Our crews walk outdoor high-voltage switchyards to read gauges and look for hot joints. We need a self-driving wheeled patrol robot that does this with a visible-light camera and a thermal camera.

1. Volume: 200 robots a year.
2. Size in every pose: at most 900 mm long, 600 mm wide and 1,100 mm high. Mass: at most 100 kg.
3. It must turn round on a path 1 m wide, drive at 1 m/s, climb and hold on a 15° slope, and cross 40 mm ledges.
4. Both cameras look at the same target, at any heading, from 25° below level to straight up. Any heading within 4 s, any elevation within 5 s. A stored aim must repeat within 0.2°.
5. It finds its way from a map and sends pictures over the site's 2.4 GHz network.
6. Supply: 36 V, to suit our chargers. At least 5 hours on patrol.
7. It recharges by itself at our docks. These have two sprung contacts, one above the other, 28 mm apart, with their middle 295 mm above the ground. They reach 120 mm out from the dock. Allow 40 mm of sideways error.
8. Outdoors all year in rain and dust: IP55, up to 35 °C in the shade.
9. It must withstand 500 N against either end near the ground, 200 N down on either camera's enclosure, 200 N lengthwise against the top of the tallest fixed housing, and 40 N m at a jammed wheel.
10. Touching something at either end must stop it, and so must a button within easy reach. Staff must be able to push it away with a flat battery.
11. Our works builds mobile machines, with its own metal and plastics shops. Nobody here lays up laminate by hand, and our gear cutter feeds only straight across a blank.

The designer's answer:

**Turning round in a metre**

The 1 m path settles the base. A steered axle at 30° on a 360 mm wheelbase turns about a point 0.36/tan 30° = 0.62 m to one side, so it needs shunting. Two driven wheels with castors would turn on the spot, but small castors stop at a 40 mm ledge. I take four equal driven wheels, 254 mm across, fixed straight ahead and steered by skidding. The corners of the end edges lie about 445 mm from the centre, so the robot turns in a 0.89 m circle.

Skidding and ledges set the torque. At the 100 kg limit, with friction 0.8, the scrub is 0.8 × 981 N × 0.18 m = 141 N m. Over the 225 mm half track that is 628 N, or 20 N m a wheel. The slope needs only 981 × sin 15° × 0.127 / 4 = 8 N m. A front wheel lifting itself over 40 mm needs 245 N × 92 mm = 23 N m. I buy 200 W, 36 V gear motors of 36:1, rated 18 N m with a 40 N m peak. At 83 rpm they give 1.1 m/s. Their spring brakes hold 0.4 × 36 = 14 N m at each wheel.

A skidding tyre also puts 196 N × 0.127 m = 25 N m of bending into its axle. On the reducer's 14 mm shaft that would be 92 MPa before the keyway. So each wheel gets its own C45 axle in two 6005 bearings, in a turned 6061 housing outside the frame. The bearing centres are 17 mm apart, so this moment alone puts about 1.5 kN on each. The reducer supplies torque only.

**A tub, a skin and two posts**

The frame is a welded tub of laser-cut 5052 sheet: 5 mm sides, a 3 mm folded belly and 4 mm ends. A 6 mm deck plate is screwed to a welded flange with a sponge cord in a groove. Both posts stand on this deck, so the skin carries no machinery.

The skin is one closed shape with wheel arches. Laminate is ruled out, and an injection tool for a body 700 mm long is out of proportion at 200 a year. I have it rotationally moulded in PA6, 4 mm thick, and rout the openings. Nylon swells with moisture, so foam presses the shell up against four cleats, and its 13 mm holes leave 2.5 mm all round the 8 mm sleeves.

The battery is 260 × 430 × 110 mm and 17 kg. It lies on two rails over the wheel motors and slides out level through the front hatch, under the electronics tray. Loading it from above would mean lifting off head and shell.

The scanner could sit under the camera head, but the head's column would then cut its view. It gets a mast and tower of its own at the dock end, with a slot from 763 to 828 mm. The other end then relies on ultrasonic and optical sensors, a trade-off I accept for finding the way only. Pedestal and tower covers are ASA, 3 mm, each moulded as two halves that part at an upright seam. Four tools for 200 sets a year is the heaviest tooling here; it buys repeatable bosses, seams and sensor seats.

**Two cameras on one shaft**

Stacked housings would put both cameras about 65 mm off the tilt axis. I put one on each side of the head, 143 mm out, on one hollow shaft, so both lenses move together. The housings are cut from a 6063 extrusion with investment-cast end caps. The head's hood is sand-cast A356, with both bearing seats bored in it.

With 8 kg at 143 mm, and half as much again for the housings' own length and the head, the pan inertia is about 0.24 kg m², and reaching 60°/s in 0.2 s takes 1.3 N m. If the tilting parts are 20 mm out of balance, tilt needs 1.6 N m. Each axis has a NEMA 17 stepper, a 2:1 belt and a 50-tooth worm wheel, 100:1 in all. At 45% efficiency and a third of the 0.42 N m holding torque, pan gets 6 N m; tilt turns at half the speed and gets 9. The lead angle of 4.85° should hold the aim without a brake. A spur train would need one.

Our cutter can't make a throated wheel, so the bronze teeth run straight across and each wheel is run in against its own worm. That suits 1 to 2 N m daily, not long running at rated torque. Backlash of 0.06 mm at 37.6 mm radius is 0.09°. Magnetic encoders read the joints themselves, so belt stretch stays out of the reading.

The pan spindle stands still and the head turns round it on two 6007 bearings. A slip ring in its bore gives endless pan. The zoom window has a wiper; the germanium one has none.

**Stopping, towing, charging**

A pressure-sensitive edge 22 mm deep runs across each bumper. Near obstacles the robot creeps at 0.2 m/s: 40 ms of reaction is 8 mm and braking about 4 mm, so it should stop within the edge. From full speed the edge alone can't do that; the sensors must slow it first. So the end that leads on patrol needs a low outdoor scanner rated for guarding people, at a price, and a place for it behind the edge and clear of the battery's way out has yet to be found; the other way, 0.2 m/s must be the limit. The stop button cuts drive torque and brake supply by wire. For towing, a key switch behind the left service cover frees the brakes from a separate 1.5 Ah battery; at 1.2 A that lasts an hour.

Two brass strips, 134 mm long, sit on the rear hatch with their middle 294 mm up. They lie 52 mm inside the bumper edge, within the contacts' reach.

**Heat, leads and assembly**

The tub makes 121 W. A filter fan of 40 m³/h carries 13 W/K and the walls 5.5 W/K, so it runs 6.5 K over ambient.

Leads from head, scanner, covers and stop button end on seven sealed M12 couplers in the deck, so the posts come off without opening the tub. The order is: frame, wheel drives, tray with its harness, deck, shell, head on its column, tower, camera housings. The battery, the hatches and the antenna rods come last.

**Checking against the brief**

The model that follows still lacks the changes I call for, and all four hold up its release.

- Size: met. The head sweeps 252 mm round its axis, so the length is about 804 mm. Width is about 535 mm over the end edges, and height is 987 mm with the visors at their highest.
- Mass: met on estimate. My allowances for the pieces add up to 87 kg, over my own budget of 80.
- Turning: met, 0.89 m. Speed: the motors give 1.1 m/s, but 0.2 m/s stays the limit until the low scanner is in. Slope: met on torque. Ledge: to be tested; the lowest points, the tie-down loops, clear the ground by 70 mm.
- Aim: missed toward the tower. From about 7° to 46° either side of it, or 3° to 49° when looking down past its ears, and up to about 12° above level, the tower hides the target from one of the cameras, so the robot has to turn first. Near 13° and 57° an antenna rod also crosses one camera's view. Within 1,100 mm no head can look 25° down over the tower, so I ask the buyer: may the robot turn first, even beyond 4 s? Elsewhere it is met for range, endless and −30 to +90°, and for time, about 3.2 s for half a turn and just over 4 s for the full tilt. Repeatability is to be tested.
- Map driving and radio: fitted, to be tested on site.
- Supply: met, 36 V. Five hours: to be tested. 1,800 Wh allows 288 W with a fifth in reserve, and the electronics and released brakes take about 125 W.
- Dock: met, with 67 mm of strip each side of the middle.
- IP55: to be tested. Heat: about 42 °C at the pack against a 45 °C charging limit, to be tested in full sun.
- 500 N on a bumper corner: met on calculation, about 15 MPa in the ABS beside the side plate, against about 40 at yield.
- 200 N on a camera enclosure: spindle met, 50 N m giving 14 MPa, where C45 yields above 300. At the lens end the load puts 33 N m, or 0.88 kN, on the tilt wheel's teeth; to be tested. The same force pushes the worm endways on a 608 bearing, which may take at most half its 1.4 kN static rating that way: missed. The tilt worm needs a bearing made for thrust.
- 200 N on the tower's top: the lip holds on calculation, 75 N m giving 311 N a screw and 26 MPa of bearing pressure in the ASA, which yields near 40 when cool. The lip in hot sun and the walls beside the scanner's slot are to be tested. But 200 N × 0.865 m = 173 N m tips the braked robot, as its weight resists with only 853 N × 0.18 m = 154 N m: missed. The wheelbase must exceed 2 × 173/853 = 0.41 m, by a margin for the true weight and balance, at the price of more scrub. The bumpers, only 9 mm from the tyres, must then move out too: at 0.41 m that widens the turn to 0.93 m, and the strips must stay within the dock contacts' reach. The tyres would then reach 332 mm from the middle, where the shell's wings end at 318 mm, so its wheel arches have to be drawn anew.
- 40 N m at a wheel: 4 kN on 30 mm² of key is 133 MPa in a cast hub. The motor's key takes 190 MPa, but between steel parts. Tight, and to be tested.
- Stop on touch: only for what meets the edges, 107 to 133 mm up. At some headings the head reaches 30 mm past the front edge, so the sensors must keep it off taller things. Touch higher up at each end, and on the head, must stop it too, with nothing set in the view of cameras or scanner; how this clears hatches and dock has to be worked out.
- Stop button and towing: provided, to be tested. The button sits on the tower's left side, 0.65 m above the ground. On the deck, at 0.51 m, people would have to stoop for it, and from 0.7 m up the scanner leaves only 18 mm for a button 45 mm deep. Rain can get at its back through the scanner's slot, so I buy it sealed all round. An antenna rod stands 88 mm outside it, so its reach is to be tried with staff.

Service has two nuisances: changing the battery means undoing 18 hatch screws and two on the battery, and six screws hold the cover over the tow key.

design.py (build123d, millimetres) builds the pieces and their assembly, and ends with product, the parts list, where each made piece names the folder of its shop programs. Its other words: bodies: what moves as one, the first standing still; joins: how the copies of a body hold; joints: a tree, each at 0 in the pose drawn; couples: gears, screws, belts and cables; rolls: how it runs on the floor; cables: drawn only; order: each copy with the way it comes from, and how far; show: about six seconds of the product at work; along: threaded on before the wire is fixed; yearly: how many are made in a year; spec: the ratings, loads, sizes and flows of such a product; drives: what moves each axis; tools: tool points with their payload. Part 1 of 6:

FILE: design.py
"""Substation inspection robot: a skid-steered base, a laser scanner in a tower, and a pan-tilt head with two cameras.

The hatch end points to -y, the tower end to +y; the origin lies on the floor between the axles.
"""

import functools
import math

from build123d import *


# ---------------------------------------------------------------- axes and pose
TYRE_D, TYRE_W, RIM_D = 254, 80, 146
AXLE_Z, WHEELBASE, TRACK = TYRE_D / 2, 360, 450
PAN_Y, TILT_Z, LENS_X = -165, 808, 143
PAN, TILT = -67, 31
TILT_RANGE, WIPER_RANGE = (-30, 90), (-7, 90)  # the wiper parks at its far end, under the window

# ---------------------------------------------------------------- body shell and hatches
WALL = 4
DECK_Z, SKIRT_Z, MID_SKIRT_Z = 486, 165, 176
MOULD_SKIRT = 36  # the moulding's floor lies this far under the skirt
CORE_X, FLANK_X, END_Y = 180, 262, 350
FLANK_LEAN, FRONT_LEAN, REAR_LEAN = 4.3, 8.3, 10.6
FLANK_EDGE_R, WING_ROOT_R, CORE_EDGE_R, DECK_END_R, ARCH_R = 7, 28, 8, 11, 134
# A wing seen from the side, clockwise: y, z, corner radius
WING = [(-318, 100, 0), (-314, 222, 70), (-194, 317, 44), (-304, 431, 20), (-248, 473, 25), (-70, 371, 200),
        (273, 417, 22), (305, 380, 16), (222, 317, 42), (314, 236, 60), (318, 100, 0)]
# Places on an end face are measured across it, and up its slope from the skirt
HATCH_W, HATCH_H, HATCH_R, HATCH_MID, HATCH_T, SEAM = 328, 293, 45, 162.5, 3, 1.5
HATCH_SCREWS = [(0, 302), (0, 31)] + [(s * u, v) for s in (-1, 1) for u, v in [(117, 302), (157, 264), (157, 169), (157, 75), (146, 35), (116, 31), (107, 23), (36, 23)]]
GASKET_T, GASKET_GAP, GASKET_W, GASKET_H = 6, 4, 340, 303  # foam, squeezed by a third; the gap takes the moulding's scatter in length
DISC_D, DISC_HOLE, DISCS = 43, 36.3, [(-103, 226), (103, 226)]
RECESS_W, RECESS_H, RECESS_DEPTH = 38, 18, 16
FRONT_RECESSES, REAR_RECESSES = [(0, 95)], [(-100, 251), (100, 251)]
DOCK_V, DOCK_W, DOCK_H, DOCK_T, DOCK_SONAR = 130, 176, 92, 10, (0, 63)
INSULATOR_W, INSULATOR_H, STRIP_L, STRIP_W, STRIP_T, STRIP_PITCH = 144, 60, 134, 22, 3, 28
STRIP_STUDS, STUD_SEAT = [(-40, 0), (40, 0)], (6, 1.5)  # the seat takes a weld stud's flange
DOCK_WINDOW, DOCK_SCREWS = (110, 46), [(s * 81, t * 28) for s in (-1, 1) for t in (-1, 1)]
CORNER_X, CORNER_W, CORNER_R, CORNER_BACK = 219, 27, 6.5, 14
FRONT_CORNER, REAR_CORNER = ((-253, 373), (-289, 414)), ((243, 312), (284, 362))  # lower and upper edge of a corner window: y, z
CORNER_LOOK = 45  # the ground sensors look this far down
# The service cover and the wing cover on a flank, clockwise: along the flank, up from the skirt, corner radius
SERVICE = [(124, 205, 14), (163, 225, 20), (267, 239, 14), (289, 216, 12), (194, 141, 14)]
SERVICE_SCREWS = [(142, 203), (188, 219), (261, 229), (276, 216), (240, 188), (195, 154)]
WING_COVER = [(-288, 265, 10), (-247, 295, 14), (-92, 206, 8), (-200, 181, 5)]
WING_COVER_SCREWS = [(-276, 265), (-235, 281), (-170, 243), (-116, 209), (-198, 189), (-240, 229)]
SERVICE_T, SERVICE_LIP, WING_LIP, RING_T, GLUE_GAP = 2, 15, 12, 5, 0.15
ANTENNA_X, ANTENNA_Y, ANTENNA_TOP, ANTENNA_D, ANTENNA_BASE_L, ANTENNA_SPIGOT, WEDGE_T = 220, 145, 926, 18, 88, 30, 3
BACKING_L, BACKING_T = 64, 6.5  # spreads a knock on the antenna over the wing
ANTENNA_SCREWS, ANTENNA_SCREW_HOLES = [(s * 9, t * 9) for s in (-1, 1) for t in (-1, 1)], (2.6, 1.7)  # clear in the wedge, and the pilot in wing and backing
LAMP_AT, START_AT = (-128, -256), (-143, -200)
STOP_AT = (158, 650)  # y, z on the tower's left side, under the scanner
STOP_HOLE, BUTTON_HOLE, START_CAP = 22, 16, (23, 4, 11)  # the cap's diameter, underside and top

# ---------------------------------------------------------------- frame and wheel drives
FRAME_X, SIDE_T, PAN_T, END_FRAME_T, DECK_T = 172, 5, 3, 4, 6
# The shell hangs by its moulded outer face: foam presses it up against cleats that stand on sleeves, and it can swell and be centred in its oversize holes
CLEAT_SLEEVE_L, CLEAT_HOLE, DECK_FOAM_T = 8, 13, 6
FLOOR_Z, CHIN_Y, NOSE_Y, NOSE_Z = 88, 262, 340, 106
INNER_X = FRAME_X - SIDE_T
DECK_PLATE_Z = DECK_Z - CLEAT_SLEEVE_L  # its upper face
FRAME_TOP = DECK_PLATE_Z - DECK_T
BELLY = [(-NOSE_Y, SKIRT_Z + 0.2), (-NOSE_Y, NOSE_Z), (-CHIN_Y, FLOOR_Z), (CHIN_Y, FLOOR_Z), (NOSE_Y, NOSE_Z), (NOSE_Y, SKIRT_Z - 0.3)]  # up to each end frame
END_WINDOW_W, END_WINDOW_H, END_WINDOW_MID, END_FRAME_V = 292, 247, 167.5, (2, 311)
FRONT_ENTRY, REAR_ENTRY = (-205, 410), (236, 384)  # y, z: a corner sensor's plug passes behind each cover, and the antenna's at the rear
PLUG_HOLE, LEAD_D, LEAD_PITCH = 12, 3, 9  # split grommets close round the leads once the plugs are through
# Behind the service covers: main switch and charge fuse on the right, a socket for a hand charger and the tow switch on the left
SERVICE_PORT, SMALL_PORT, FUSE_DEPTH = (206, 356), (170, 363), 45
# Inside the wings, a filter fan blows over the battery from the right, and the air leaves by a filter on the left
FILTER_Z, FILTER_HOLE, FILTER_FLANGE, FILTER_COWL, GUARD_SLOTS = 300, 100, (130, 3), (106, 122, 60), (5, 7, 12)  # the slots' width, pitch and number
FILTER_SCREWS = [(s * 59, t * 59) for s in (-1, 1) for t in (-1, 1)]
BAR_L, BAR_W, BAR_H, MOUNT_X = 302, 20, 12, 120
TRAY_BARS, RAIL_BARS = (-205, 150), (-250, 110)
LEDGE_L, LEDGE_X = 30, 144
DECK_L, DECK_MID, DECK_GASKET_Y, DECK_GASKET_X = 574, -6.1, (-270, -178), 105  # the gasket's inner edges
# The deck plate is screwed down all round on a welded flange, metal to metal; a sponge cord in its groove is squeezed by 30%
FLANGE_T, FLANGE_WINDOW, CORD_D, CORD_PATH, CORD_GROOVE = 10, (304, 534), 4, (327, 557, 12), (6, 2.8)
DECK_SCREW_X, DECK_SCREW_Y = (size / 2 + 4.5 for size in FLANGE_WINDOW)
DECK_SCREWS = [(s * DECK_SCREW_X, y) for s in (-1, 1) for y in range(-230, 251, 80)] + [(x, DECK_MID + s * DECK_SCREW_Y) for s in (-1, 1) for x in (-100, 0, 100)]
REDUCER_SQ, REDUCER_PILOT, REDUCER_PCD, GEARMOTOR_L, REDUCER_SHAFT = 60, 50, 70, 160, 14
REDUCER_BOLTS = [(REDUCER_PCD / 2 * math.cos(a), REDUCER_PCD / 2 * math.sin(a)) for a in map(math.radians, (45, 135, 225, 315))]
HOUSING_BOLTS = [(s * 39, t * 22.5) for s in (-1, 1) for t in (-1, 1)]
# A turned piece lists diameter and end of each step from z = 0, and diameter, start and end of each groove.
# The pieces of a wheel drive are measured outward from the side plate's face.
HOUSING_FLANGE, AXLE_START, AXLE_BEARINGS, AXLE_SEAL_Z, HUB_Z, HUB_END = 10, 4, (9, 26), 46.5, 47, 68
AXLE_HOUSING = dict(outside=[(104, HOUSING_FLANGE), (58, 48)], inside=[(REDUCER_PILOT + 0.04, 3.5), (47, 38), (40, 48)], grooves_in=[(49.5, 7.15, 9)])
AXLE_SLOT_L = 21  # the motor's keyway runs out into a relief groove, where the slotting tool drops its chips
AXLE = dict(outside=[(31, 5), (25, 42.5), (19.98, 63.5), (12, 82)], inside=[(REDUCER_SHAFT, 28), (0, 82)], grooves=[(9.4, 63.5, 66.65)], grooves_in=[(19, AXLE_SLOT_L, AXLE_SLOT_L + 4.15)])
AXLE_SPACER = dict(outside=[(31, 5)], inside=[(25.1, 5)], edge=0.3)
SEAL_SLEEVE = dict(outside=[(30, 9)], inside=[(25.05, 9)], edge=0.4)
MOTOR_KEY, MOTOR_KEY_Z, WHEEL_KEY, WHEEL_KEY_Z = (5, 5, 20), 16, (6, 6, 18), 57.5  # width, height, length; middle
TREAD_BLOCKS, SPOKES = 54, 3
BATTERY, BATTERY_Z, BATTERY_PLAY = (260, 430, 110), 218, 1  # it slides out level, over the sill of the front hatch and under the tray
RAIL_W, RAIL_T, RAIL_L = 25, 4, 480
RAIL_X = BATTERY[0] / 2 + BATTERY_PLAY + RAIL_T
RAIL_SCREWS = [(RAIL_X - MOUNT_X, s * (RAIL_BARS[1] - RAIL_BARS[0]) / 2) for s in (-1, 1)]
BATTERY_TABS, TAB_T = (-80, 80), 3
BATTERY_FOAM, BATTERY_GAP = (40, 6), 4  # length and thickness of two pads that hold its far end down, squeezed by a third
TRAY_BAR_Z = BATTERY_Z + BATTERY[2] + BATTERY_GAP + BAR_H
# A small battery of its own frees the brakes for towing. It hangs on the front bar of the rails; its sockets: side, height, distance from the bar
RELEASE_UNIT, RELEASE_DROP, RELEASE_SOCKET = (140, 50, 40), 20, (10, 6)
RELEASE_PLUGS = {"left driver": (-1, -36, 10), "tow": (-1, -36, 30), "right driver": (1, -36, 10), "stop": (1, -36, 30), "charge": (1, -20, 20)}

# ---------------------------------------------------------------- bumpers
BUMPER_X, BUMPER_Z, BUMPER_TOP, HUMP_X, HUMP_Y, HUMP_Z = 258, 106, 137, 132, 358, 163
SHELF_Y, BUMPER_TIP_Y, BUMPER_BACK_Y, BUMPER_BEND_X = 365, 334, 316, 190
BUMPER_BOLTS = [(-117, 150), (117, 150)]
SLEEVE_D = 8  # steel sleeves take the bolts' preload
BUMPER_RIBS, RIB_PITCH, RIB_SLOT = 9, 22, (10, 19, 3)
EDGE_Z, EDGE_H, EDGE_D, EDGE_CAP_L = 120, 26, 22, 18
EDGE_LEAD = (0, 123)  # the safety edge's lead
EDGE_RISE = (12 - FRAME_X, -280)  # the front one rises along the left side plate, clear of the battery's way out
TOW_EYES, TIE_DOWNS = [(-156, 153), (156, 153)], [(-100, 320), (100, 320)]  # x, z and x, y

# ---------------------------------------------------------------- electrics on the tray
TRAY_W, TRAY_L, TRAY_T, MOUNT_H, STANDOFF_L = 286, 500, 3, 15, 10
TRAY_NOTCH = (88, 160)  # x, y: both rear corners are cut away for what lies behind the service covers
TRAY_Z = TRAY_BAR_Z + MOUNT_H + TRAY_T  # its upper face
# Units that are screwed down by a foot at each end: place, and length, width and height of the case
UNITS = {"Computer": ((-50, 80), (150, 100, 52)), "Network switch": ((90, 80), (70, 90, 28)), "Wireless bridge": ((0, 168), (130, 56, 28)),
         "Inertial unit": ((-5, -12), (36, 36, 20)), "Converter": ((-70, -97), (96, 72, 34)), "Main fuse": ((-90, -232), (56, 28, 30)), "Minus bar": ((92, -232), (60, 24, 20)),
         "Safety controller": ((-35, -172), (120, 60, 40)), "Drive contactor": ((80, -172), (40, 40, 58)), "Charge contactor": ((-100, -36), (40, 40, 58)),
         "Charge diode": ((-100, -3), (40, 20, 22))}
FOOT_L, FOOT_T = 13, 3
BOARD_T, BOARD_INSET = 1.6, 4
POWER_BOARD, MOTION_BOARD, SENSOR_BOARD = (120, 80), (100, 70), (80, 40)
TRAY_BOARDS = [(POWER_BOARD, (75, -95)), (MOTION_BOARD, (85, -12)), (SENSOR_BOARD, (0, -228)), (SENSOR_BOARD, (0, 228))]  # a sensor board lies behind each hatch
SOCKETS = {"Computer": 4, "Network switch": 5, "Wireless bridge": 4, "Inertial unit": 1, "Converter": 3, "Main fuse": 2, "Minus bar": 5, "Safety controller": 11,
           "Drive contactor": 3, "Charge contactor": 3, "Charge diode": 2}
SAFETY_PLUGS = ["supply", "reset", "tow", "left driver", "front edge", "rear edge", "stop", "contactor", "right driver", "head motors", "status"]
SOCKET_H = 8
POWER_PLUGS = {"supply": (-44, -31), "safety": (-14, -31), "fan": (8, -31), "release": (22, -31), "charge coil": (40, -31),
               "computer": (-44, 31), "switch": (-30, 31), "bridge": (-16, 31), "scanner": (-2, 31), "head": (14, 31), "link": (36, 31)}
MOTION_PLUGS = {"link": (-34, -28), "battery": (-21, -28), "front sensors": (-7, -28), "lamp": (6, -28), "safety": (18, -28), "right driver": (32, -28), "dock": (41, -12),
                "computer": (-33, 28), "inertial": (-16, 28), "rear sensors": (1, 28), "head": (17, 28), "left driver": (33, 28)}
SENSOR_PLUGS, TRUNK_PLUG = [(u, v) for v in (-13, 13) for u in (-21, -7, 7, 21)], (-24, 0)
HEAD_PLUGS = {"zoom": (-30, 24), "slip ring": (0, 24), "thermal": (30, 24), "tilt motor": (-30, -25), "tilt reader": (-10, -25), "pan reader": (10, -25), "pan motor": (30, -25)}
DRIVER, DRIVER_FLANGE, DRIVER_Z, DRIVER_SOCKET_Z = (140, 80, 28), 7, 140, 14
DRIVER_SOCKETS, DRIVER_ENDS = (-44, -22, 22, 44, 0), (-12, 12)  # on top: plus, minus, CAN, safety and brake release; at each end: a motor's power and its encoder and brake
MOTOR_SOCKETS, SWITCH_POLES, SWITCH_DEPTH = (-130, -152), (-11, 11), 41
BATTERY_POLES, BATTERY_DATA, BATTERY_PLUG_L = [(-58, 78), (-42, 78)], (45, 78), 20
DRIVER_BOLTS = [(s * 60, t * 30) for s in (-1, 1) for t in (-1, 1)]

# ---------------------------------------------------------------- pedestal and tower
DRAFT = 0.6
COVER_T, LIP_Z, LIP_SCREW_Z, LIP_PLAY = 3, 497, 491.5, 1.3
COVE_R, BOSS_ROOT_R, COVE_FOLD = COVER_T / 2, 1, 50  # inside, walls and bosses are rounded where they meet in a fold of more than so many degrees
SCREW_INSET, BOSS_R, BOSS_FLOOR, BLOCK_W, BLOCK_L, SENSOR_HOLE = 8, 6.5, 5, 12, 16, 14.5
SEAM_SPIGOT = (8, 1.5)  # diameter and length: each seam block keys into its screw's boss, and so lines the halves up
PEDESTAL_FOOT_X, PEDESTAL_X, KNEE_Z, SHOULDER_Z, NECK_TOP, NECK_HOLE = 99, 86, 536, 636, 682, 118
PEDESTAL_FRONT, PEDESTAL_REAR = (-299, -264), (-53, -58)  # y at the deck and at the top
# The eight-sided shoulder and neck: z, half width, half length, and x + y of the corner facets
NECK = [(470, 145, 260, 304), (560, 145, 260, 304), (649, 76, 76, 108), (NECK_TOP, 76, 76, 108)]
PEDESTAL_SCREWS = [(PEDESTAL_X - SCREW_INSET, z, 0) for z in (548, 612)]  # x, z, and the way to the wall, in degrees above x
PEDESTAL_SONARS, PEDESTAL_VENTS, VENT, VENT_Z = [(-68, 592), (68, 592)], (-199, -124), (3.5, 15), 518
TOWER_X, TOWER_FOOT_X, TOWER_TOP, TOWER_FLARE_R, NOSE_ROOT = 99, 166, 865, 32, 16
TOWER_TOE_Y, TOWER_FRONT_Y, TOWER_SEAM_Y, TOWER_NOSE_Y, TOWER_THROAT_Y, TOWER_HEEL_Y = 50, 128, 186, 312, 248, 281
TOWER_STEP, CHIN_Z, THROAT_Z, SLOT_Y, SLOT_Z = (139, 530), 688, (572, 631), 203, (763, 828)
LINER_T, LINER_GAP = 2.5, 5  # the gap takes the scatter of mast and covers
EAR_Z, EAR_R, EAR_END_Y, EAR_SONAR_X = 732, 24, 252, 104
FLARE_MID, FLARE_SCREW = (TOWER_X + TOWER_FLARE_R, 562.4), 42  # the flare's centre; a screw lies this many degrees under it
STEP_SCREW_X, STEP_FALL = 128, 2 / (TOWER_STEP[0] - TOWER_X)  # the lowest screw lies under the step
TOWER_SCREWS = [(TOWER_X - SCREW_INSET, 760, 0), (TOWER_X - SCREW_INSET, 690, 0),
                (FLARE_MID[0] - (TOWER_FLARE_R + SCREW_INSET) * math.cos(math.radians(FLARE_SCREW)), FLARE_MID[1] - (TOWER_FLARE_R + SCREW_INSET) * math.sin(math.radians(FLARE_SCREW)), FLARE_SCREW),
                (STEP_SCREW_X, TOWER_STEP[1] + (TOWER_STEP[0] - STEP_SCREW_X) * STEP_FALL - SCREW_INSET * math.hypot(1, STEP_FALL), 90 - math.degrees(math.atan(STEP_FALL)))]
EYE_Z, SPEAKER_Z, SPEAKER_D, SPEAKER_HOLE = 709, 530, 68, 52.4
NAME_PLATE, NAME_PLATE_Z = (78, 54, 0.6), 601
NAME_PLATE_SCREWS = [(s * 35, t * 23) for s in (-1, 1) for t in (-1, 1)]
CLEAT_L, CLEAT_W, CLEAT_H, CLEAT_BOLTS, CLEAT_SCREWS = 160, 15, 10, (-30, 30), (-60, 60)
CLEATS = [(s * (x - COVER_T - LIP_PLAY - CLEAT_W / 2), y) for x, y in [(PEDESTAL_FOOT_X, -170), (TOWER_FOOT_X, 170)] for s in (-1, 1)]
# Column and mast
TUBE_D, TUBE_WALL, PORT_D, PORT_Z, FOOT_PLATE, TOP_PLATE_T, MAST_Y = 90, 5, 22, 85, (130, 180, 8), 10, 190
FOOT_BOLTS = [(s * 52, t * 76) for s in (-1, 1) for t in (-1, 1)]
COLUMN_TOP, COLUMN_PLATE_D, MAST_TOP, MAST_PLATE = 622, 108, 700, (140, 108, 6)
# The leads of head, scanner, covers and stop button end on sealed couplers in the deck, which stand in notches of the foot plates, a hand's length from the hatches
COUPLER_OUT, COUPLER_PITCH, COUPLER_HOLE, COUPLER_ENDS, FOOT_NOTCH, TRUNK_D = 75, 27, 16, (-16, 12), (82, 60), 5
COUPLER_SPOTS = {"Power": [(-1, -1), (1, -1)], "Network": [(1, -1), (0, -1)], "Sensor": [(0, -1), (1, 1)]}  # at the column and at the mast: across its foot plate, and at which end
SCANNER_W, SCANNER_Y, SCANNER_BACK, SCANNER_TOP = 156, 218, 138, 852
SCANNER_BOLTS = [(s * 60, t * 30) for s in (-1, 1) for t in (-1, 1)]

# ---------------------------------------------------------------- head; measured from where the pan and tilt axes cross
HEAD_X, HEAD_WALL, HEAD_DRAFT, HEAD_EDGE_R = 69, 5, 1.5, 6
BASE_Z, BASE_T, BASE_CHAMFER, HEAD_FRONT, HEAD_REAR = -106, 10, 2.5, -80, 117
HEAD_SIDE = [(HEAD_FRONT, BASE_Z - 30, 0), (HEAD_FRONT, -70, 8), (-134, -10, 79), (-52, 96, 79), (100, 15, 30), (HEAD_REAR, -18, 15), (HEAD_REAR, BASE_Z - 30, 0)]
HEAD_COVER, HEAD_COVER_Z, HEAD_OPENING = (96, 60, 3), -60, (76, 42)
COVER_REBATE, COVER_GASKET = (85, 51, 9), (3, 2)  # the cover seats on metal, and squeezes foam in a rebate by a third: its thickness and the rebate's depth
HEAD_COVER_SCREWS = [(s * 43, t * 25) for s in (-1, 1) for t in (-1, 1)]
NECK_D = 124
DRUM, DRUM_R, DRUM_BEAD, DRUM_SEAM = (-31, -6), 79, 219, 100  # y, z of the hood's round front; a bead and a seam cross it at these angles from +y
CHEEK_SEAM, CHEEK_GROOVE = [(98, -108), (38, -17)], (1.5, 0.5)
BREATHER_AT = (102, -84)
CHEEK_X, CHEEK_INNER_X, CHEEK_R, CHEEK_BORE, CAP_PCD = 70, 53, 38, 47, 62
CAP_SCREWS = [(CAP_PCD / 2 * math.cos(a), CAP_PCD / 2 * math.sin(a)) for a in map(math.radians, (45, 135, 225, 315))]
BASE_BOLTS, BASE_DOWELS, LUG_H = [(s * 60, y) for s in (-1, 1) for y in (-68, 105)], [(60, -59), (-60, 96)], 18
DOWEL_HOLES, DOWEL_SLOT, DOWEL_PROUD, RISER_DOWEL_DEPTH = (3.97, 4.02), 5, 6, 12  # pressed and free; of each pair of free holes, the second is a slot
LEAD_IN, BASE_SEAT = 0.5, (10, 5.2)  # the seat sinks a base bolt's head
HUB_BOLTS = [(s * 26, t * 45) for s in (-1, 1) for t in (-1, 1)]
SPINDLE_Z, PAN_HUB_Z, HUB_SPIGOT = COLUMN_TOP - TILT_Z, -174, 72
PAN_BEARINGS, PAN_SEAL_Z = (-160, -125), -172
SPINDLE = dict(outside=[(76, 10), (45, 26), (35, 126)], inside=[(22.5, 66), (14, 126)], grooves=[(32.6, 112, 115.15)])
SPINDLE_BOLTS = [(s * 22, t * 22) for s in (-1, 1) for t in (-1, 1)]
SLIP_RING_SCREWS = [(17.5 * math.cos(a), 17.5 * math.sin(a)) for a in map(math.radians, (0, 120, 240))]
PAN_HUB = dict(outside=[(78, 50), (NECK_D, 58), (HUB_SPIGOT - 0.05, 67)], inside=[(61.98, 63), (54, 67)], grooves_in=[(65, 11.85, 14)])
PAN_SPACER = dict(outside=[(42, 21)], inside=[(35.1, 21)], edge=0.3)
SLIP_TUBE_D, SLIP_TUBE_WALL, SLIP_TUBE_Z, SLIP_TUBE_L = 12, 1, -133, 95
ROTOR_END, COUPLING_Z = 45, (33, 63)  # over the spindle's foot: a piece of hose joins the slip ring's rotor to the tube, and takes their offset
MODULE, WORM_TEETH, CENTRES, FACE_W, BACKLASH = 1.5, 50, 46.5, 12, 0.06
HELIX = 4.85  # lead angle of the single-start worm: it holds by itself
WHEEL_PD = MODULE * WORM_TEETH / math.cos(math.radians(HELIX))
WORM_PD, WORM_LEAD, WORM_L = 2 * CENTRES - WHEEL_PD, math.pi * WHEEL_PD / WORM_TEETH, 26
WORM_H, TILT_WORM_X = 19.5, -44  # a worm's height over its carrier's foot; the plane of the tilt wheel
PAN_WORM_Z = BASE_Z + WORM_H
PAN_WHEEL = dict(outside=[(48, 18.5), (WHEEL_PD + 2 * MODULE, 18.5 + FACE_W), (48, 32.5)], inside=[(35.07, 32.5)])
TILT_WHEEL = dict(outside=[(30, 2), (WHEEL_PD + 2 * MODULE, 2 + FACE_W), (40, 26)], inside=[(25.02, 26)])  # the keyway cuts right through the short hub, which bears on a 6005's inner ring
WHEEL_SCREW_Z = 20  # a set screw takes the play out of the tilt wheel's key
STOP_R, STOP_PIN, STOP_GROOVE, OVERRUN = 29, (5, 24), (6, 4.5), 2  # a pin in the hood meets the ends of a groove in the tilt wheel, just past the range
PAN_KEY, PAN_KEY_Z, TILT_KEY, TILT_KEY_X = (10, 8, 22), -92, (8, 7, 20), -39
CARRIER_W, CARRIER_Y, EAR_T, CARRIER_FOOT, CARRIER_BORE = 28, 40, 10, 7, 22
CARRIER_BOLTS, CARRIER_DOWELS = [(9.5, -23), (9.5, 23)], [(9.5, -16), (9.5, 16)]
MESH_TRAVEL, WASHER_T = 0.5, 0.8  # a carrier slides this far either way on its dowels, across its worm, to set the pan mesh and to take up wear
RETAINER_SCREWS, RETAINER_T = [(-10.5, -10.5), (10.5, 10.5)], 2
SHIM_T = 0.5  # picked at assembly: shims set the end play of both worms and of the tilt shaft, and the riser's height, and so the tilt mesh
WORM = dict(outside=[(8, 7), (11, CARRIER_Y - WORM_L / 2), (WORM_PD + 2 * MODULE, CARRIER_Y + WORM_L / 2), (11, 2 * CARRIER_Y - 7 - SHIM_T), (8, 100)], edge=0.3)
WORM_FLAT, WORM_FLAT_L = 3.5, 16
# The riser carries the tilt worm on a shelf, and both encoder readers on milled seats. It stands on dowels, and its shim sets the tilt mesh and that reader's gap together.
PAN_RING_D, PAN_RING_Z, TILT_RING_D, TILT_RING_X, RING_W = 52, -78.5, 41, -25, 8
READER_GAP, READER_H, READER_SCREWS, READER_GRIP = 1, 18, [(-6, 0), (6, 0)], 15
PAN_SEAT_X, TILT_SEAT_Z = (-d / 2 - READER_GAP - READER_H for d in (PAN_RING_D, TILT_RING_D))
RISER_X, RISER_L, RISER_FOOT, RISER_SHELF, BRIDGE_X = (PAN_SEAT_X - READER_GRIP, -16), 60, BASE_Z + SHIM_T, -CENTRES - WORM_H, -29
WHEEL_RELIEF, RING_RELIEF, READER_ROOM, READER_WAY = 82, 56, 32, (-39, 6, 7)  # the way of the pan reader's lead: x, width, depth
MOTOR_PLATE_Y, MOTOR_PLATE_T, PULLEY_Y = 64, 3, 44
MOTOR_FOOT_X, MOTOR_FOOT_W, MOTOR_FOOT_END, MOTOR_FOOT_SCREWS, BELT_TRAVEL = 37, 22, 99, (78, 92), 3
NEMA_SQ, NEMA_L, NEMA_PITCH = 42.3, 40, 31
NEMA_SCREWS = [(s * NEMA_PITCH / 2, t * NEMA_PITCH / 2) for s in (-1, 1) for t in (-1, 1)]
PULLEY_TEETH, BELT_CENTRES, BELT_ANGLES = (40, 20), 48.6, (177, 7)  # GT2; pan and tilt, from +x toward +z
WORM_AXES = [(CENTRES, PAN_WORM_Z), (TILT_WORM_X, -CENTRES)]  # x, z
MOTOR_AXES = [(x + BELT_CENTRES * math.cos(math.radians(a)), z + BELT_CENTRES * math.sin(math.radians(a))) for (x, z), a in zip(WORM_AXES, BELT_ANGLES)]
BRACKET_Y, BRACKET_TOP, BRACKET_T, BRACKET_FOOT_X, BRACKET_BOLTS = -45, -39.5, 2, 30, [(-12, -64), (12, -64)]
BRACKET_LEG_X, BRACKET_LEG_END = (-12, 46), 32
CLIP_D, CLIP_T, CLIP_REACH, LEAD_X, LEAD_CLIPS = 6.4, 2, 10, 40, (-25, 24)  # clips hold the motor leads on the bracket's top leg, under the tilt shaft
CLIP_H, CLIP_Z, MOTOR_CLIP_X, READER_CLIP_X = CLIP_T + CLIP_D / 2, -58, 43, -17
HEAD_BOARD, HEAD_BOARD_Z, HEAD_BOARD_HOLES = (100, 62), -67, [(s * 46, v) for s in (-1, 1) for v in (-25, 13)]
TILT_BEARING_X, TILT_HUB_X, TILT_HUB_T, SHAFT_END_X, SHAFT_FLAT, SHAFT_FLAT_L = 52, 77, 16, 94, 10.5, 10.2
SHAFT_FLATS = [SHAFT_END_X + s * (TILT_HUB_X + SHAFT_FLAT_L / 2) for s in (-1, 1)]
TILT_SHAFT = dict(outside=[(24.95, SHAFT_END_X - TILT_HUB_X), (25, 68), (30, SHAFT_END_X + TILT_BEARING_X - SHIM_T), (25, SHAFT_END_X + TILT_HUB_X), (24.95, 2 * SHAFT_END_X)],
                  inside=[(13, 2 * SHAFT_END_X)], edge=0.8)
CABLE_SLOT, CABLE_SLOT_X = (34, 11), 8
BEARING_CAP = dict(outside=[(46.95, 6), (74, 12)], inside=[(40, 12)])
# A hub's spigot centres it in the housing's wall, and its bore holds an O-ring that is squeezed by a fifth. A bar across the shaft's sunk flat clamps it with 8 kN, for 70 N m.
TILT_SPIGOT, HUB_SEAL = 32, (27.35, 13.5, 15.65)
TILT_HUB = dict(outside=[(56, TILT_HUB_T), (TILT_SPIGOT - 0.05, TILT_HUB_T + 6)], inside=[(25, TILT_HUB_T + 6)], grooves_in=[HUB_SEAL])
CLAMP_SQ, CLAMP_L, CLAMP_SCREWS, CLAMP_GAP = 10, 44, (-17, 17), 1
# Four screws round the axis draw the hub's whole face on to a milled seat, and squeeze an O-ring round the spigot by a quarter: diameter and depth of seat and recess
HUB_SEAT, FACE_SEAL_SEAT, SEAT_WALL = (58, 4), (37.5, 1.5), 6
UPPER_HUB_SCREWS, LOWER_HUB_SCREWS = ([(s * 16, t * 16) for t in (-1, 1)] for s in (-1, 1))

# ---------------------------------------------------------------- camera housings; measured from the tilt axis, lens toward -y
CASE_X, CASE_FOOT_X, CASE_FLOOR, CASE_KNEE, CASE_TOP, CASE_WALL = 54, 32, -60, -21, 62, 3
CASE_Y, CAP_T, VISOR_T = (-134, 128), 8, 4
CAP_GASKET_T, CAP_GAP = 1.5, 1.2  # rubber, squeezed by a fifth
CASE_SIDE = [(-CASE_FOOT_X, CASE_FLOOR, 3), (-CASE_X, CASE_KNEE, 4), (-CASE_X, CASE_TOP, CASE_X), (CASE_X, CASE_TOP, CASE_X), (CASE_X, CASE_KNEE, 4), (CASE_FOOT_X, CASE_FLOOR, 3)]
CAP_SIDE = [(-33.5, -62, 4), (-56.5, -21.5, 5), (-56.5, 67, 56.5), (56.5, 67, 56.5), (56.5, -21.5, 5), (33.5, -62, 4)]
FRONT_VISOR, REAR_VISOR = 23, 10
CASE_PORTS = [(s * x, z) for s in (-1, 1) for x, z in [(42.5, 28), (38, -35)]]
SHIELD_R, SHIELD_Z, SHIELD_T, SHIELD_SCREWS = 55, 10, 1, (-90, 84)
SHIELD_NOTCH, NOTCH_ANGLE = (-33, 27), 20  # room for the tilt hub
LENS_Z, WINDOW_D, WINDOW_T, APERTURE, GERMANIUM_D = 4, 73, 3, 66, 36
WIPER_AT, WIPER_ARM, BLADE_L = (-39.5, -11), (21, 26), 68  # pivot; from there to the blade's middle
WIPER_HUB = dict(outside=[(12, 11), (7, 12)], inside=[(4.02, 12)], edge=0.3)
LEAF_W, LEAF_T, LEAF_BENDS, LEAF_DROP, LEAF_FREE = 8, 0.3, (9, 24), 3, 6  # the arm is a leaf spring, bent 6 degrees further than it sits: 1.3 N on the blade
WIPER_SCREWS, WIPER_HOLE, WIPER_SEAL_SEAT, WIPER_SCREW_SEAT = [(-3, 8), (3, -8)], 4.2, (6.5, 2), (5, 3)  # seats: diameter and depth
SLED_Z, SLED_W, SLED_T, FAN_Y, FAN_Z, FAN_SCREWS = -25, 90, 2, 105, 8, [(-16, 16), (16, -16)]
SLED_FRONT, SLED_PLAY, SLED_LEG, SLED_LEGS = CASE_Y[0] + 2, 0.3, 25, [(s * 17, y) for s in (-1, 1) for y in (-124, 88)]  # screwed down on two ribs
CAMERA_Y, SERVER_Y, CAMERA_SCREWS = -75, 55, [(0, -20), (0, 20)]
SERVER, SERVER_SOCKETS, SOCKET_Y, SOCKET_RISE = (64, 40, 56), (-20, 0, 20), 21, 6  # wiper, loom and pod: on top, within a finger's reach of the housing's rear end
POD_D, POD_Z, POD_L, POD_PIVOT = 56, -90.5, 70, 14
LAMP_Y, MIC_Y = (-115, -16), (-110, 14)  # front and rear ends
POD_BODY = dict(outside=[(POD_D, POD_L)], inside=[(0, 24), (48, POD_L)], edge=1)
MIC_BODY = dict(POD_BODY, grooves=[(POD_D - 1, 27, 28.1)], round_end=8)
MIC_SLOTS, MIC_SLOT = range(34, 53, 6), (2.5, 1.5)  # across its underside: places, width and depth
LAMP_BEZEL = dict(outside=[(47.9, 10), (POD_D, 10 + LAMP_Y[1] - LAMP_Y[0] - POD_L)], inside=[(42, 6 + LAMP_Y[1] - LAMP_Y[0] - POD_L), (48.3, 10 + LAMP_Y[1] - LAMP_Y[0] - POD_L)])
MIC_NOSE = dict(outside=[(47.9, 10), (POD_D, 10 + MIC_Y[1] - MIC_Y[0] - POD_L)], inside=[(42, 5 + MIC_Y[1] - MIC_Y[0] - POD_L), (16.2, 10 + MIC_Y[1] - MIC_Y[0] - POD_L)], edge=1)
LENS_RING = dict(outside=[(WINDOW_D - 0.2, WINDOW_T)], inside=[(GERMANIUM_D - 4, 1), (GERMANIUM_D + 0.2, WINDOW_T)], edge=0.2)
YOKE_W, YOKE_T, YOKE_SCREWS, LEAD_HOLE = 24, 2, (-17, 17), 10
TONGUE_L, TONGUE_W = 50, 10  # the microphone's yoke runs on along both sides of its pod

# ---------------------------------------------------------------- standard sizes
PITCH = {2.5: 0.45, 3: 0.5, 4: 0.7, 5: 0.8, 6: 1, 8: 1.25, 12: 1.75}
CLEAR = {2.5: 2.9, 3: 3.4, 4: 4.5, 5: 5.5, 6: 6.6, 8: 9}
CLINCH_HOLE, STANDOFF_HOLE = {4: 5.4, 6: 8.7}, {3: 4.2, 4: 7.1}  # self-clinching nuts and standoffs
KEY_DEPTH = {5: 3, 6: 3.5, 8: 4, 10: 5}  # DIN 6885, in the shaft, by the key's width
UP, DOWN = (Align.CENTER, Align.CENTER, Align.MIN), (Align.CENTER, Align.CENTER, Align.MAX)
X, Y, Z = Vector(1, 0, 0), Vector(0, 1, 0), Vector(0, 0, 1)
SUB, KEEP = Mode.SUBTRACT, Mode.INTERSECT


# ================================================================ helpers
def sin(degrees):
    return math.sin(math.radians(degrees))


def cos(degrees):
    return math.cos(math.radians(degrees))


def at(origin, z_dir, x_dir=None):
    """A place whose z axis points along z_dir."""
    z_dir = Vector(z_dir).normalized()
    return Plane(Vector(origin), x_dir=x_dir or (Y if abs(z_dir.X) > 0.5 and z_dir.Y == 0 else (X - z_dir * z_dir.X).normalized()), z_dir=z_dir).location


def spots(place, points, z=0):
    """Places for a pattern of points that lies z over a place."""
    return [place * Pos(u, v, z) for u, v in points]


def rounded(corners):
    """A face from its corners (u, v, radius)."""
    bends, edges = [], []
    for k, (u, v, r) in enumerate(corners):
        corner = Vector(u, v)
        back, on = ((Vector(*corners[j % len(corners)][:2]) - corner).normalized() for j in (k - 1, k + 1))
        half = back.get_angle(on) / 2
        reach = r * cos(half) / sin(half)
        bends.append((corner + back * reach, corner + (back + on).normalized() * (r / sin(half) - r) if r else None, corner + on * reach))
    for (start, mid, end), (following, _, _) in zip(bends, bends[1:] + bends[:1]):
        if mid is not None:
            edges.append(Edge.make_three_point_arc(start, mid, end))
        if (following - end).length > 1e-4:
            edges.append(Edge.make_line(end, following))
    face = Face(Wire(edges))
    return face if face.normal_at().Z > 0 else -face


def moved_in(corners, by):
    """The corners of a clockwise outline, moved inward."""
    moved = []
    for k, (u, v, r) in enumerate(corners):
        corner = Vector(u, v)
        coming, going = (corner - Vector(*corners[k - 1][:2])).normalized(), (Vector(*corners[(k + 1) % len(corners)][:2]) - corner).normalized()
        first, second = Vector(coming.Y, -coming.X), Vector(going.Y, -going.X)
        corner += (first + second) * (by / (1 + first.dot(second)))
        moved.append((corner.X, corner.Y, max(r - by if coming.cross(going).Z < 0 else r + by, 0) if r else 0))
    return moved


def oblong(width, height, r=0, u=0, v=0):
    """A rectangular face with round corners about (u, v)."""
    return rounded([(u + s * width / 2, v + t * height / 2, r) for s, t in ((-1, -1), (-1, 1), (1, 1), (1, -1))])


def disc(d, u=0, v=0):
    return Pos(u, v) * Face(Wire.make_circle(d / 2))


def pad(face, low, high, place=Location(), mode=Mode.ADD):
    """Extrudes a face between two heights over a place, in the piece that is being built."""
    place = place.location if isinstance(place, Plane) else place
    extrude(place * Pos(0, 0, low) * face, high - low, dir=Plane(place).z_dir, mode=mode)


def bore(places, d, depth):
    """Round holes that run down from their places."""
    with Locations(*places):
        Cylinder(d / 2, depth, align=DOWN, mode=SUB)


def tap(places, d, depth):
    """Blind threads, with the tap drill's hole beneath them."""
    bore(places, d, depth)
    bore(places, round(d - PITCH[d] + 0.01, 1), depth + 2 * PITCH[d])


def countersink(places, d, depth):
    """Seats for ISO 10642 heads, with their clearance holes."""
    bore(places, CLEAR[d], depth)
    with Locations(*places):
        Cone(CLEAR[d] / 2, 1.12 * d, 1.12 * d - CLEAR[d] / 2, align=DOWN, mode=SUB)


def lead_in(places, d):
    """Chamfers the mouths of bores."""
    with Locations(*places):
        Cone(d / 2, d / 2 + LEAD_IN, LEAD_IN, align=DOWN, mode=SUB)


def dowel_slot(places):
    """At the second of two places, along the line between them."""
    first, second = places
    return at(second.position, Plane(second).z_dir, (second.position - first.position).normalized()) * oblong(DOWEL_SLOT, DOWEL_HOLES[1], DOWEL_HOLES[1] / 2)


def dowel_seats(places, depth):
    """A round hole and a slot that go over two dowels."""
    bore(places[:1], DOWEL_HOLES[1], depth)
    lead_in(places[:1], DOWEL_HOLES[1])
    extrude(dowel_slot(places), depth, dir=-Plane(places[1]).z_dir, mode=SUB)


def keyway(place, key, shaft_d):
    """A round-ended seat for a key; the place lies on the shaft's axis, with z toward the key and x along the shaft."""
    width, _, length = key
    pad(oblong(length, width, width / 2), shaft_d / 2 - KEY_DEPTH[width], shaft_d, place, SUB)


def key_slot(key, bore_d):
    """Width of a hub's slot for this key, and how far it reaches from the axis."""
    return key[0] + 0.03, round(bore_d) / 2 - KEY_DEPTH[key[0]] + key[1] + 0.3


def slot_hub(key, bore_d, low, high):
    width, reach = key_slot(key, bore_d)
    pad(oblong(reach, width, u=reach / 2), low, high, mode=SUB)


def contour(steps, edge, sign):
    """Radius and z along one side of a turned piece, with its sharp edges broken and its smallest steps as ramps; sign is 1 outside and -1 inside."""
    points, z = [], 0
    for k, (d, end) in enumerate(steps):
        before, after = (edge if d and (j in (-1, len(steps)) or sign * (d - steps[j][0]) >= 2.5 * edge) else 0 for j in (k - 1, k + 1))
        ramp_in, ramp_out = (1 if 0 <= j < len(steps) and 0 < steps[j][0] - d < 0.1 else 0 for j in (k - 1, k + 1))
        start, stop = z + ramp_in, end - ramp_out
        points += [(d / 2 - sign * before, start), (d / 2, start + before), (d / 2, stop - after), (d / 2 - sign * after, stop)]
        z = end
    return [p for k, p in enumerate(points) if k == 0 or p != points[k - 1]]


def turned(outside, inside=None, grooves=(), grooves_in=(), edge=0.5, round_end=0):
    """Revolves a stepped piece about z, in the piece that is being built."""
    inner = contour(inside or [(0, outside[-1][1])], edge, -1)
    points = contour(outside, edge, 1) + inner[::-1]
    points = [p for k, p in enumerate(points) if p[0] or points[k - 1][0] or points[(k + 1) % len(points)][0]]
    revolve(Face(Wire.make_polygon([(r, 0, z) for r, z in points])), Axis.Z)
    for d, low, high in grooves:
        pad(disc(2 * d) - disc(d), low, high, mode=SUB)
    for d, low, high in grooves_in:
        pad(disc(d), low, high, mode=SUB)
    if round_end:
        centre = (outside[0][0] / 2 - round_end, round_end)
        revolve(Plane.XZ * (oblong(round_end, round_end, 0, centre[0] + round_end / 2, round_end / 2) - disc(2 * round_end, *centre)), Axis.Z, mode=SUB)


def strip(path, t, r):
    """The edge of a bent strip: one face follows the path, the metal lies to its left, bends have the inner radius r."""
    ways = [(Vector(*b) - Vector(*a)).normalized() for a, b in zip(path, path[1:])]
    near, far = [], []
    for k, point in enumerate(path):
        coming, going = ways[max(k - 1, 0)], ways[min(k, len(ways) - 1)]
        first, second = Vector(-coming.Y, coming.X), Vector(-going.Y, going.X)
        other = Vector(*point) + (first + second) * (t / (1 + first.dot(second)))
        radii = (0, 0) if k in (0, len(ways)) else (r + t, r) if coming.cross(going).Z > 0 else (r, r + t)
        near.append((*point, radii[0]))
        far.append((other.X, other.Y, radii[1]))
    return rounded(near + far[::-1])


def board_holes(size):
    return [(s * (size[0] / 2 - BOARD_INSET), t * (size[1] / 2 - BOARD_INSET)) for s in (-1, 1) for t in (-1, 1)]


def foot_holes(name):
    return [(s * (UNITS[name][1][0] / 2 + FOOT_L / 2), 0) for s in (-1, 1)]


# ================================================================ places
SIDE = Plane.YZ.location  # y and z as seen from +x
ACROSS = at((0, 0, 0), -Y)  # x and z as seen from -y
FRONT = at((0, -END_Y, SKIRT_Z), (0, -cos(FRONT_LEAN), sin(FRONT_LEAN)), X)
REAR = at((0, END_Y, SKIRT_Z), (0, cos(REAR_LEAN), sin(REAR_LEAN)), -X)
FLANK = at((FLANK_X, 0, SKIRT_Z), (cos(FLANK_LEAN), 0, sin(FLANK_LEAN)), Y)
FRAME_FACE = -WALL - GASKET_GAP  # the end frames lie this far under the end faces
CHIN_SLOPE = math.degrees(math.atan2(NOSE_Z - FLOOR_Z, NOSE_Y - CHIN_Y))
WING_SLOPE = math.degrees(math.atan2(WING[6][1] - WING[5][1], WING[6][0] - WING[5][0]))
ANTENNA_Z = WING[5][1] + (ANTENNA_Y - WING[5][0]) * sin(WING_SLOPE) / cos(WING_SLOPE)
HEEL = at((0, TOWER_THROAT_Y, THROAT_Z[0]), (0, THROAT_Z[0] - DECK_Z, TOWER_HEEL_Y - TOWER_THROAT_Y), -X)
SPEAKER_AT = HEEL * Pos(0, (SPEAKER_Z - THROAT_Z[0]) / Plane(HEEL).y_dir.Z)
BROW = at((0, PEDESTAL_FRONT[0], DECK_Z), (0, DECK_Z - NECK_TOP, PEDESTAL_FRONT[1] - PEDESTAL_FRONT[0]), X)
BROW_SONARS = [BROW * Pos(x, (z - DECK_Z) / Plane(BROW).y_dir.Z) for x, z in PEDESTAL_SONARS]
EAR_SONARS = [at((s * EAR_SONAR_X, EAR_END_Y, EAR_Z), Y) for s in (-1, 1)]
TOWER_EYE = at((0, TOWER_NOSE_Y - 10, EYE_Z), Y)
TOWER_STOP = at(((TOWER_SEAM_Y - STOP_AT[0]) * sin(DRAFT) - TOWER_X, *STOP_AT), (-cos(DRAFT), -sin(DRAFT), 0))  # square to the drafted wall
NAME_PLATE_AT = at((0, TOWER_THROAT_Y, NAME_PLATE_Z), Y)
PEDESTAL_SEAMS, TOWER_SEAMS = ([at((0, y, 0), -Y), at((0, y, 0), Y, -X)] for y in (PAN_Y, TOWER_SEAM_Y))  # z runs into the front half, and into the rear half
COLUMN_AT, MAST_AT = Pos(0, PAN_Y, DECK_PLATE_Z), Pos(0, MAST_Y, DECK_PLATE_Z) * Rot(0, 0, 90)
COUPLERS = {kind: [foot * Pos(u * COUPLER_PITCH, v * COUPLER_OUT) for foot, (u, v) in zip((COLUMN_AT, MAST_AT), places)] for kind, places in COUPLER_SPOTS.items()}
STOP_COUPLER = MAST_AT * Pos(0, COUPLER_OUT)
ALL_COUPLERS = [place for places in COUPLERS.values() for place in places] + [STOP_COUPLER]
ENDS = (Rot(0, 0, 180), Location())  # the hatch end's bumper is the tower end's, turned round
NOSE = at((0, NOSE_Y, 0), Y, -X)
CHIN_SPOTS = [at((x, y, FLOOR_Z + (y - CHIN_Y) * sin(CHIN_SLOPE) / cos(CHIN_SLOPE)), (0, sin(CHIN_SLOPE), -cos(CHIN_SLOPE))) for x, y in TIE_DOWNS]
MOTOR_FACES = [at((x, MOTOR_PLATE_Y + MOTOR_PLATE_T, z), -Y) for x, z in MOTOR_AXES]

CARRIERS = [Pos(CENTRES, 0, BASE_Z), Pos(TILT_WORM_X, 0, RISER_SHELF) * Rot(0, 0, 180)]
MOTOR_FEET = [(s * MOTOR_FOOT_X, y) for s in (-1, 1) for y in MOTOR_FOOT_SCREWS]  # pan, then tilt
STOP_PIN_AT, BREATHER = at((-CHEEK_X, 0, STOP_R), -X), at((HEAD_X, *BREATHER_AT), X)
HEAD_COVER_AT = at((0, HEAD_REAR - HEAD_COVER[2], HEAD_COVER_Z), Y)
POD_WAY = [(at((0, POD_D / 2, POD_PIVOT), Y), LEAD_HOLE, 18), (Pos(0, 12, POD_BODY["inside"][0][1]), 11, 14)]  # two holes that pass a pod's lead and its 7 mm plug
PAN_READER, TILT_READER = at((PAN_SEAT_X, 0, PAN_RING_Z + RING_W / 2), X), Pos(TILT_RING_X + RING_W / 2, 0, TILT_SEAT_Z) * Rot(0, 0, 90)
BRACKET_CLIPS = [Pos(LEAD_X - CLIP_REACH, y, BRACKET_TOP) for y in LEAD_CLIPS] + [at((READER_CLIP_X + CLIP_REACH, BRACKET_Y, CLIP_Z), Y, -X)]
MOTOR_CLIP = at((MOTOR_CLIP_X - CLIP_REACH, MOTOR_PLATE_Y + MOTOR_PLATE_T, CLIP_Z), Y, X)


def end_y(lean, z):
    return END_Y - (z - SKIRT_Z) * sin(lean) / cos(lean)


def corner_eye(edges):
    """Where the ground sensor sits in a corner insert."""
    (y0, z0), (y1, z1) = edges
    sign = math.copysign(1, y0)
    return at((CORNER_X, (y0 + y1) / 2, (z0 + z1) / 2), (0, sign * cos(CORNER_LOOK), -sin(CORNER_LOOK))) * Pos(0, 0, -8)


# ================================================================ frame
def make_side_plate():
    front, rear = (END_Y + FRAME_FACE / cos(lean) for lean in (FRONT_LEAN, REAR_LEAN))
    knees = [SKIRT_Z + (y - NOSE_Y) * cos(lean) / sin(lean) for y, lean in ((front, FRONT_LEAN), (rear, REAR_LEAN))]
    outline = [(-CHIN_Y, FLOOR_Z - 6, 20), (-NOSE_Y, NOSE_Z - 6, 6), (-NOSE_Y, knees[0], 0), (END_Y - front - end_y(FRONT_LEAN, FRAME_TOP), FRAME_TOP, 3),
               (rear - END_Y + end_y(REAR_LEAN, FRAME_TOP), FRAME_TOP, 3), (NOSE_Y, knees[1], 0), (NOSE_Y, NOSE_Z - 6, 6), (CHIN_Y, FLOOR_Z - 6, 20)]
    with BuildPart() as plate:
        pad(rounded(outline), 0, SIDE_T)
        bore([Pos(*FRONT_ENTRY, SIDE_T)], PLUG_HOLE, SIDE_T)
        bore([Pos(*REAR_ENTRY, SIDE_T)], PORT_D, SIDE_T)
        bore([Pos(*SERVICE_PORT, SIDE_T)], STOP_HOLE + 0.5, SIDE_T)
        bore([Pos(*SMALL_PORT, SIDE_T)], BUTTON_HOLE + 0.5, SIDE_T)
        bore([Pos(0, FILTER_Z, SIDE_T)], FILTER_HOLE, SIDE_T)
        for y in (-WHEELBASE / 2, WHEELBASE / 2):  # the reducer passes through and is clocked by its square flange
            pad(oblong(REDUCER_SQ + 0.6, REDUCER_SQ + 0.6, 4, y, AXLE_Z), 0, SIDE_T, mode=SUB)
            bore(spots(Pos(y, AXLE_Z), HOUSING_BOLTS, SIDE_T), CLINCH_HOLE[6], SIDE_T)
        bore(spots(Pos(0, DRIVER_Z), DRIVER_BOLTS, SIDE_T) + spots(Pos(0, FILTER_Z), FILTER_SCREWS, SIDE_T), 4, SIDE_T)
    return plate.part


def make_belly_pan():
    with BuildPart() as pan:
        pad(strip(BELLY, PAN_T, PAN_T + 1), -INNER_X, INNER_X, SIDE)
        for end in ENDS:
            bore(spots(end * NOSE, BUMPER_BOLTS), CLEAR[6], PAN_T)
            bore(spots(end * NOSE, TOW_EYES), CLEAR[6], PAN_T)
            bore(spots(end * NOSE, [EDGE_LEAD]), PLUG_HOLE, PAN_T)
            bore([end * spot for spot in CHIN_SPOTS], CLEAR[6], PAN_T)
        bore([Pos(0, 0, FLOOR_Z + PAN_T)], PLUG_HOLE, PAN_T)  # for the drain valve
    return pan.part


def make_end_frame():
    low, high = END_FRAME_V
    with BuildPart() as frame:
        pad(oblong(2 * INNER_X, high - low, 0, 0, (low + high) / 2) - oblong(END_WINDOW_W, END_WINDOW_H, 40, 0, END_WINDOW_MID), -END_FRAME_T, 0)
        bore(spots(Location(), HATCH_SCREWS), STANDOFF_HOLE[4], END_FRAME_T)
    return frame.part


def button_holes():
    """Room for the buttons' nuts."""
    return [disc(28, *LAMP_AT), disc(28, *START_AT)]


def cleat_bolts():
    return [(x, y + dy) for x, y in CLEATS for dy in CLEAT_BOLTS]


def make_deck_flange():
    """Welded in all round, flush with the side plates' upper edges."""
    with BuildPart() as flange:
        pad(oblong(2 * INNER_X, DECK_L, 0, 0, DECK_MID) - oblong(*FLANGE_WINDOW, 6, 0, DECK_MID) - button_holes(), -FLANGE_T, 0)
        bore(spots(Location(), cleat_bolts()), 8, FLANGE_T)
        bore(spots(Location(), DECK_SCREWS), 4, FLANGE_T)
    return flange.part


def make_ledge():
    """Stands out from a side plate, and carries one end of a tray bar."""
    with BuildPart() as ledge:
        Box(LEDGE_L, BAR_W, BAR_H, align=(Align.MAX, Align.CENTER, Align.MAX))
        bore([Pos(LEDGE_X - INNER_X, 0)], 5, BAR_H)
    return ledge.part


def tab_holes():
    return [at((x, -BAR_W / 2, -BAR_H / 2), -Y) for x in BATTERY_TABS]


def make_tray_bar():
    """Two carry the tray, and two more the battery's rails; the tabs of battery and release unit are screwed to the front ones."""
    with BuildPart() as bar:
        Box(BAR_L, BAR_W, BAR_H, align=DOWN)
        bore([Pos(s * MOUNT_X, 0) for s in (-1, 1)], 4, BAR_H)
        bore(tab_holes(), 5, BAR_W)
        bore([Pos(s * LEDGE_X, 0) for s in (-1, 1)], CLEAR[6], BAR_H)  # roomy, for the welded frame's tolerance
    return bar.part


def make_battery_rail():
    """An angle along y, with its outer corner on the axis."""
    with BuildPart() as rail:
        pad(oblong(RAIL_W, RAIL_L, 0, RAIL_W / 2), 0, RAIL_T)
        pad(oblong(RAIL_T, RAIL_L, 0, RAIL_T / 2), 0, RAIL_W)
        countersink(spots(Location(), RAIL_SCREWS, RAIL_T), 4, RAIL_T)
    return rail.part


def deck_outline():
    """A closed roof over the electrics."""
    return oblong(2 * FRAME_X, DECK_L, 8, 0, DECK_MID) - button_holes()


def cord_line(out=0):
    """What the deck's sealing cord runs round, grown by out."""
    width, length, r = CORD_PATH
    return oblong(width + 2 * out, length + 2 * out, r + out, 0, DECK_MID)


def make_deck_gasket():
    """Seals round the buttons. Elsewhere the deck plate is left open to its edges, so that rain from inside pedestal and tower runs off into the wings."""
    inner, rear = DECK_GASKET_Y
    with BuildPart() as gasket:
        pad(deck_outline(), 0, DECK_FOAM_T)
        pad(oblong(3 * FRAME_X, 2 * END_Y, 0, 0, rear + END_Y) + oblong(2 * DECK_GASKET_X, END_Y, 10, 0, inner + END_Y / 2), 0, DECK_FOAM_T, mode=SUB)
    return gasket.part
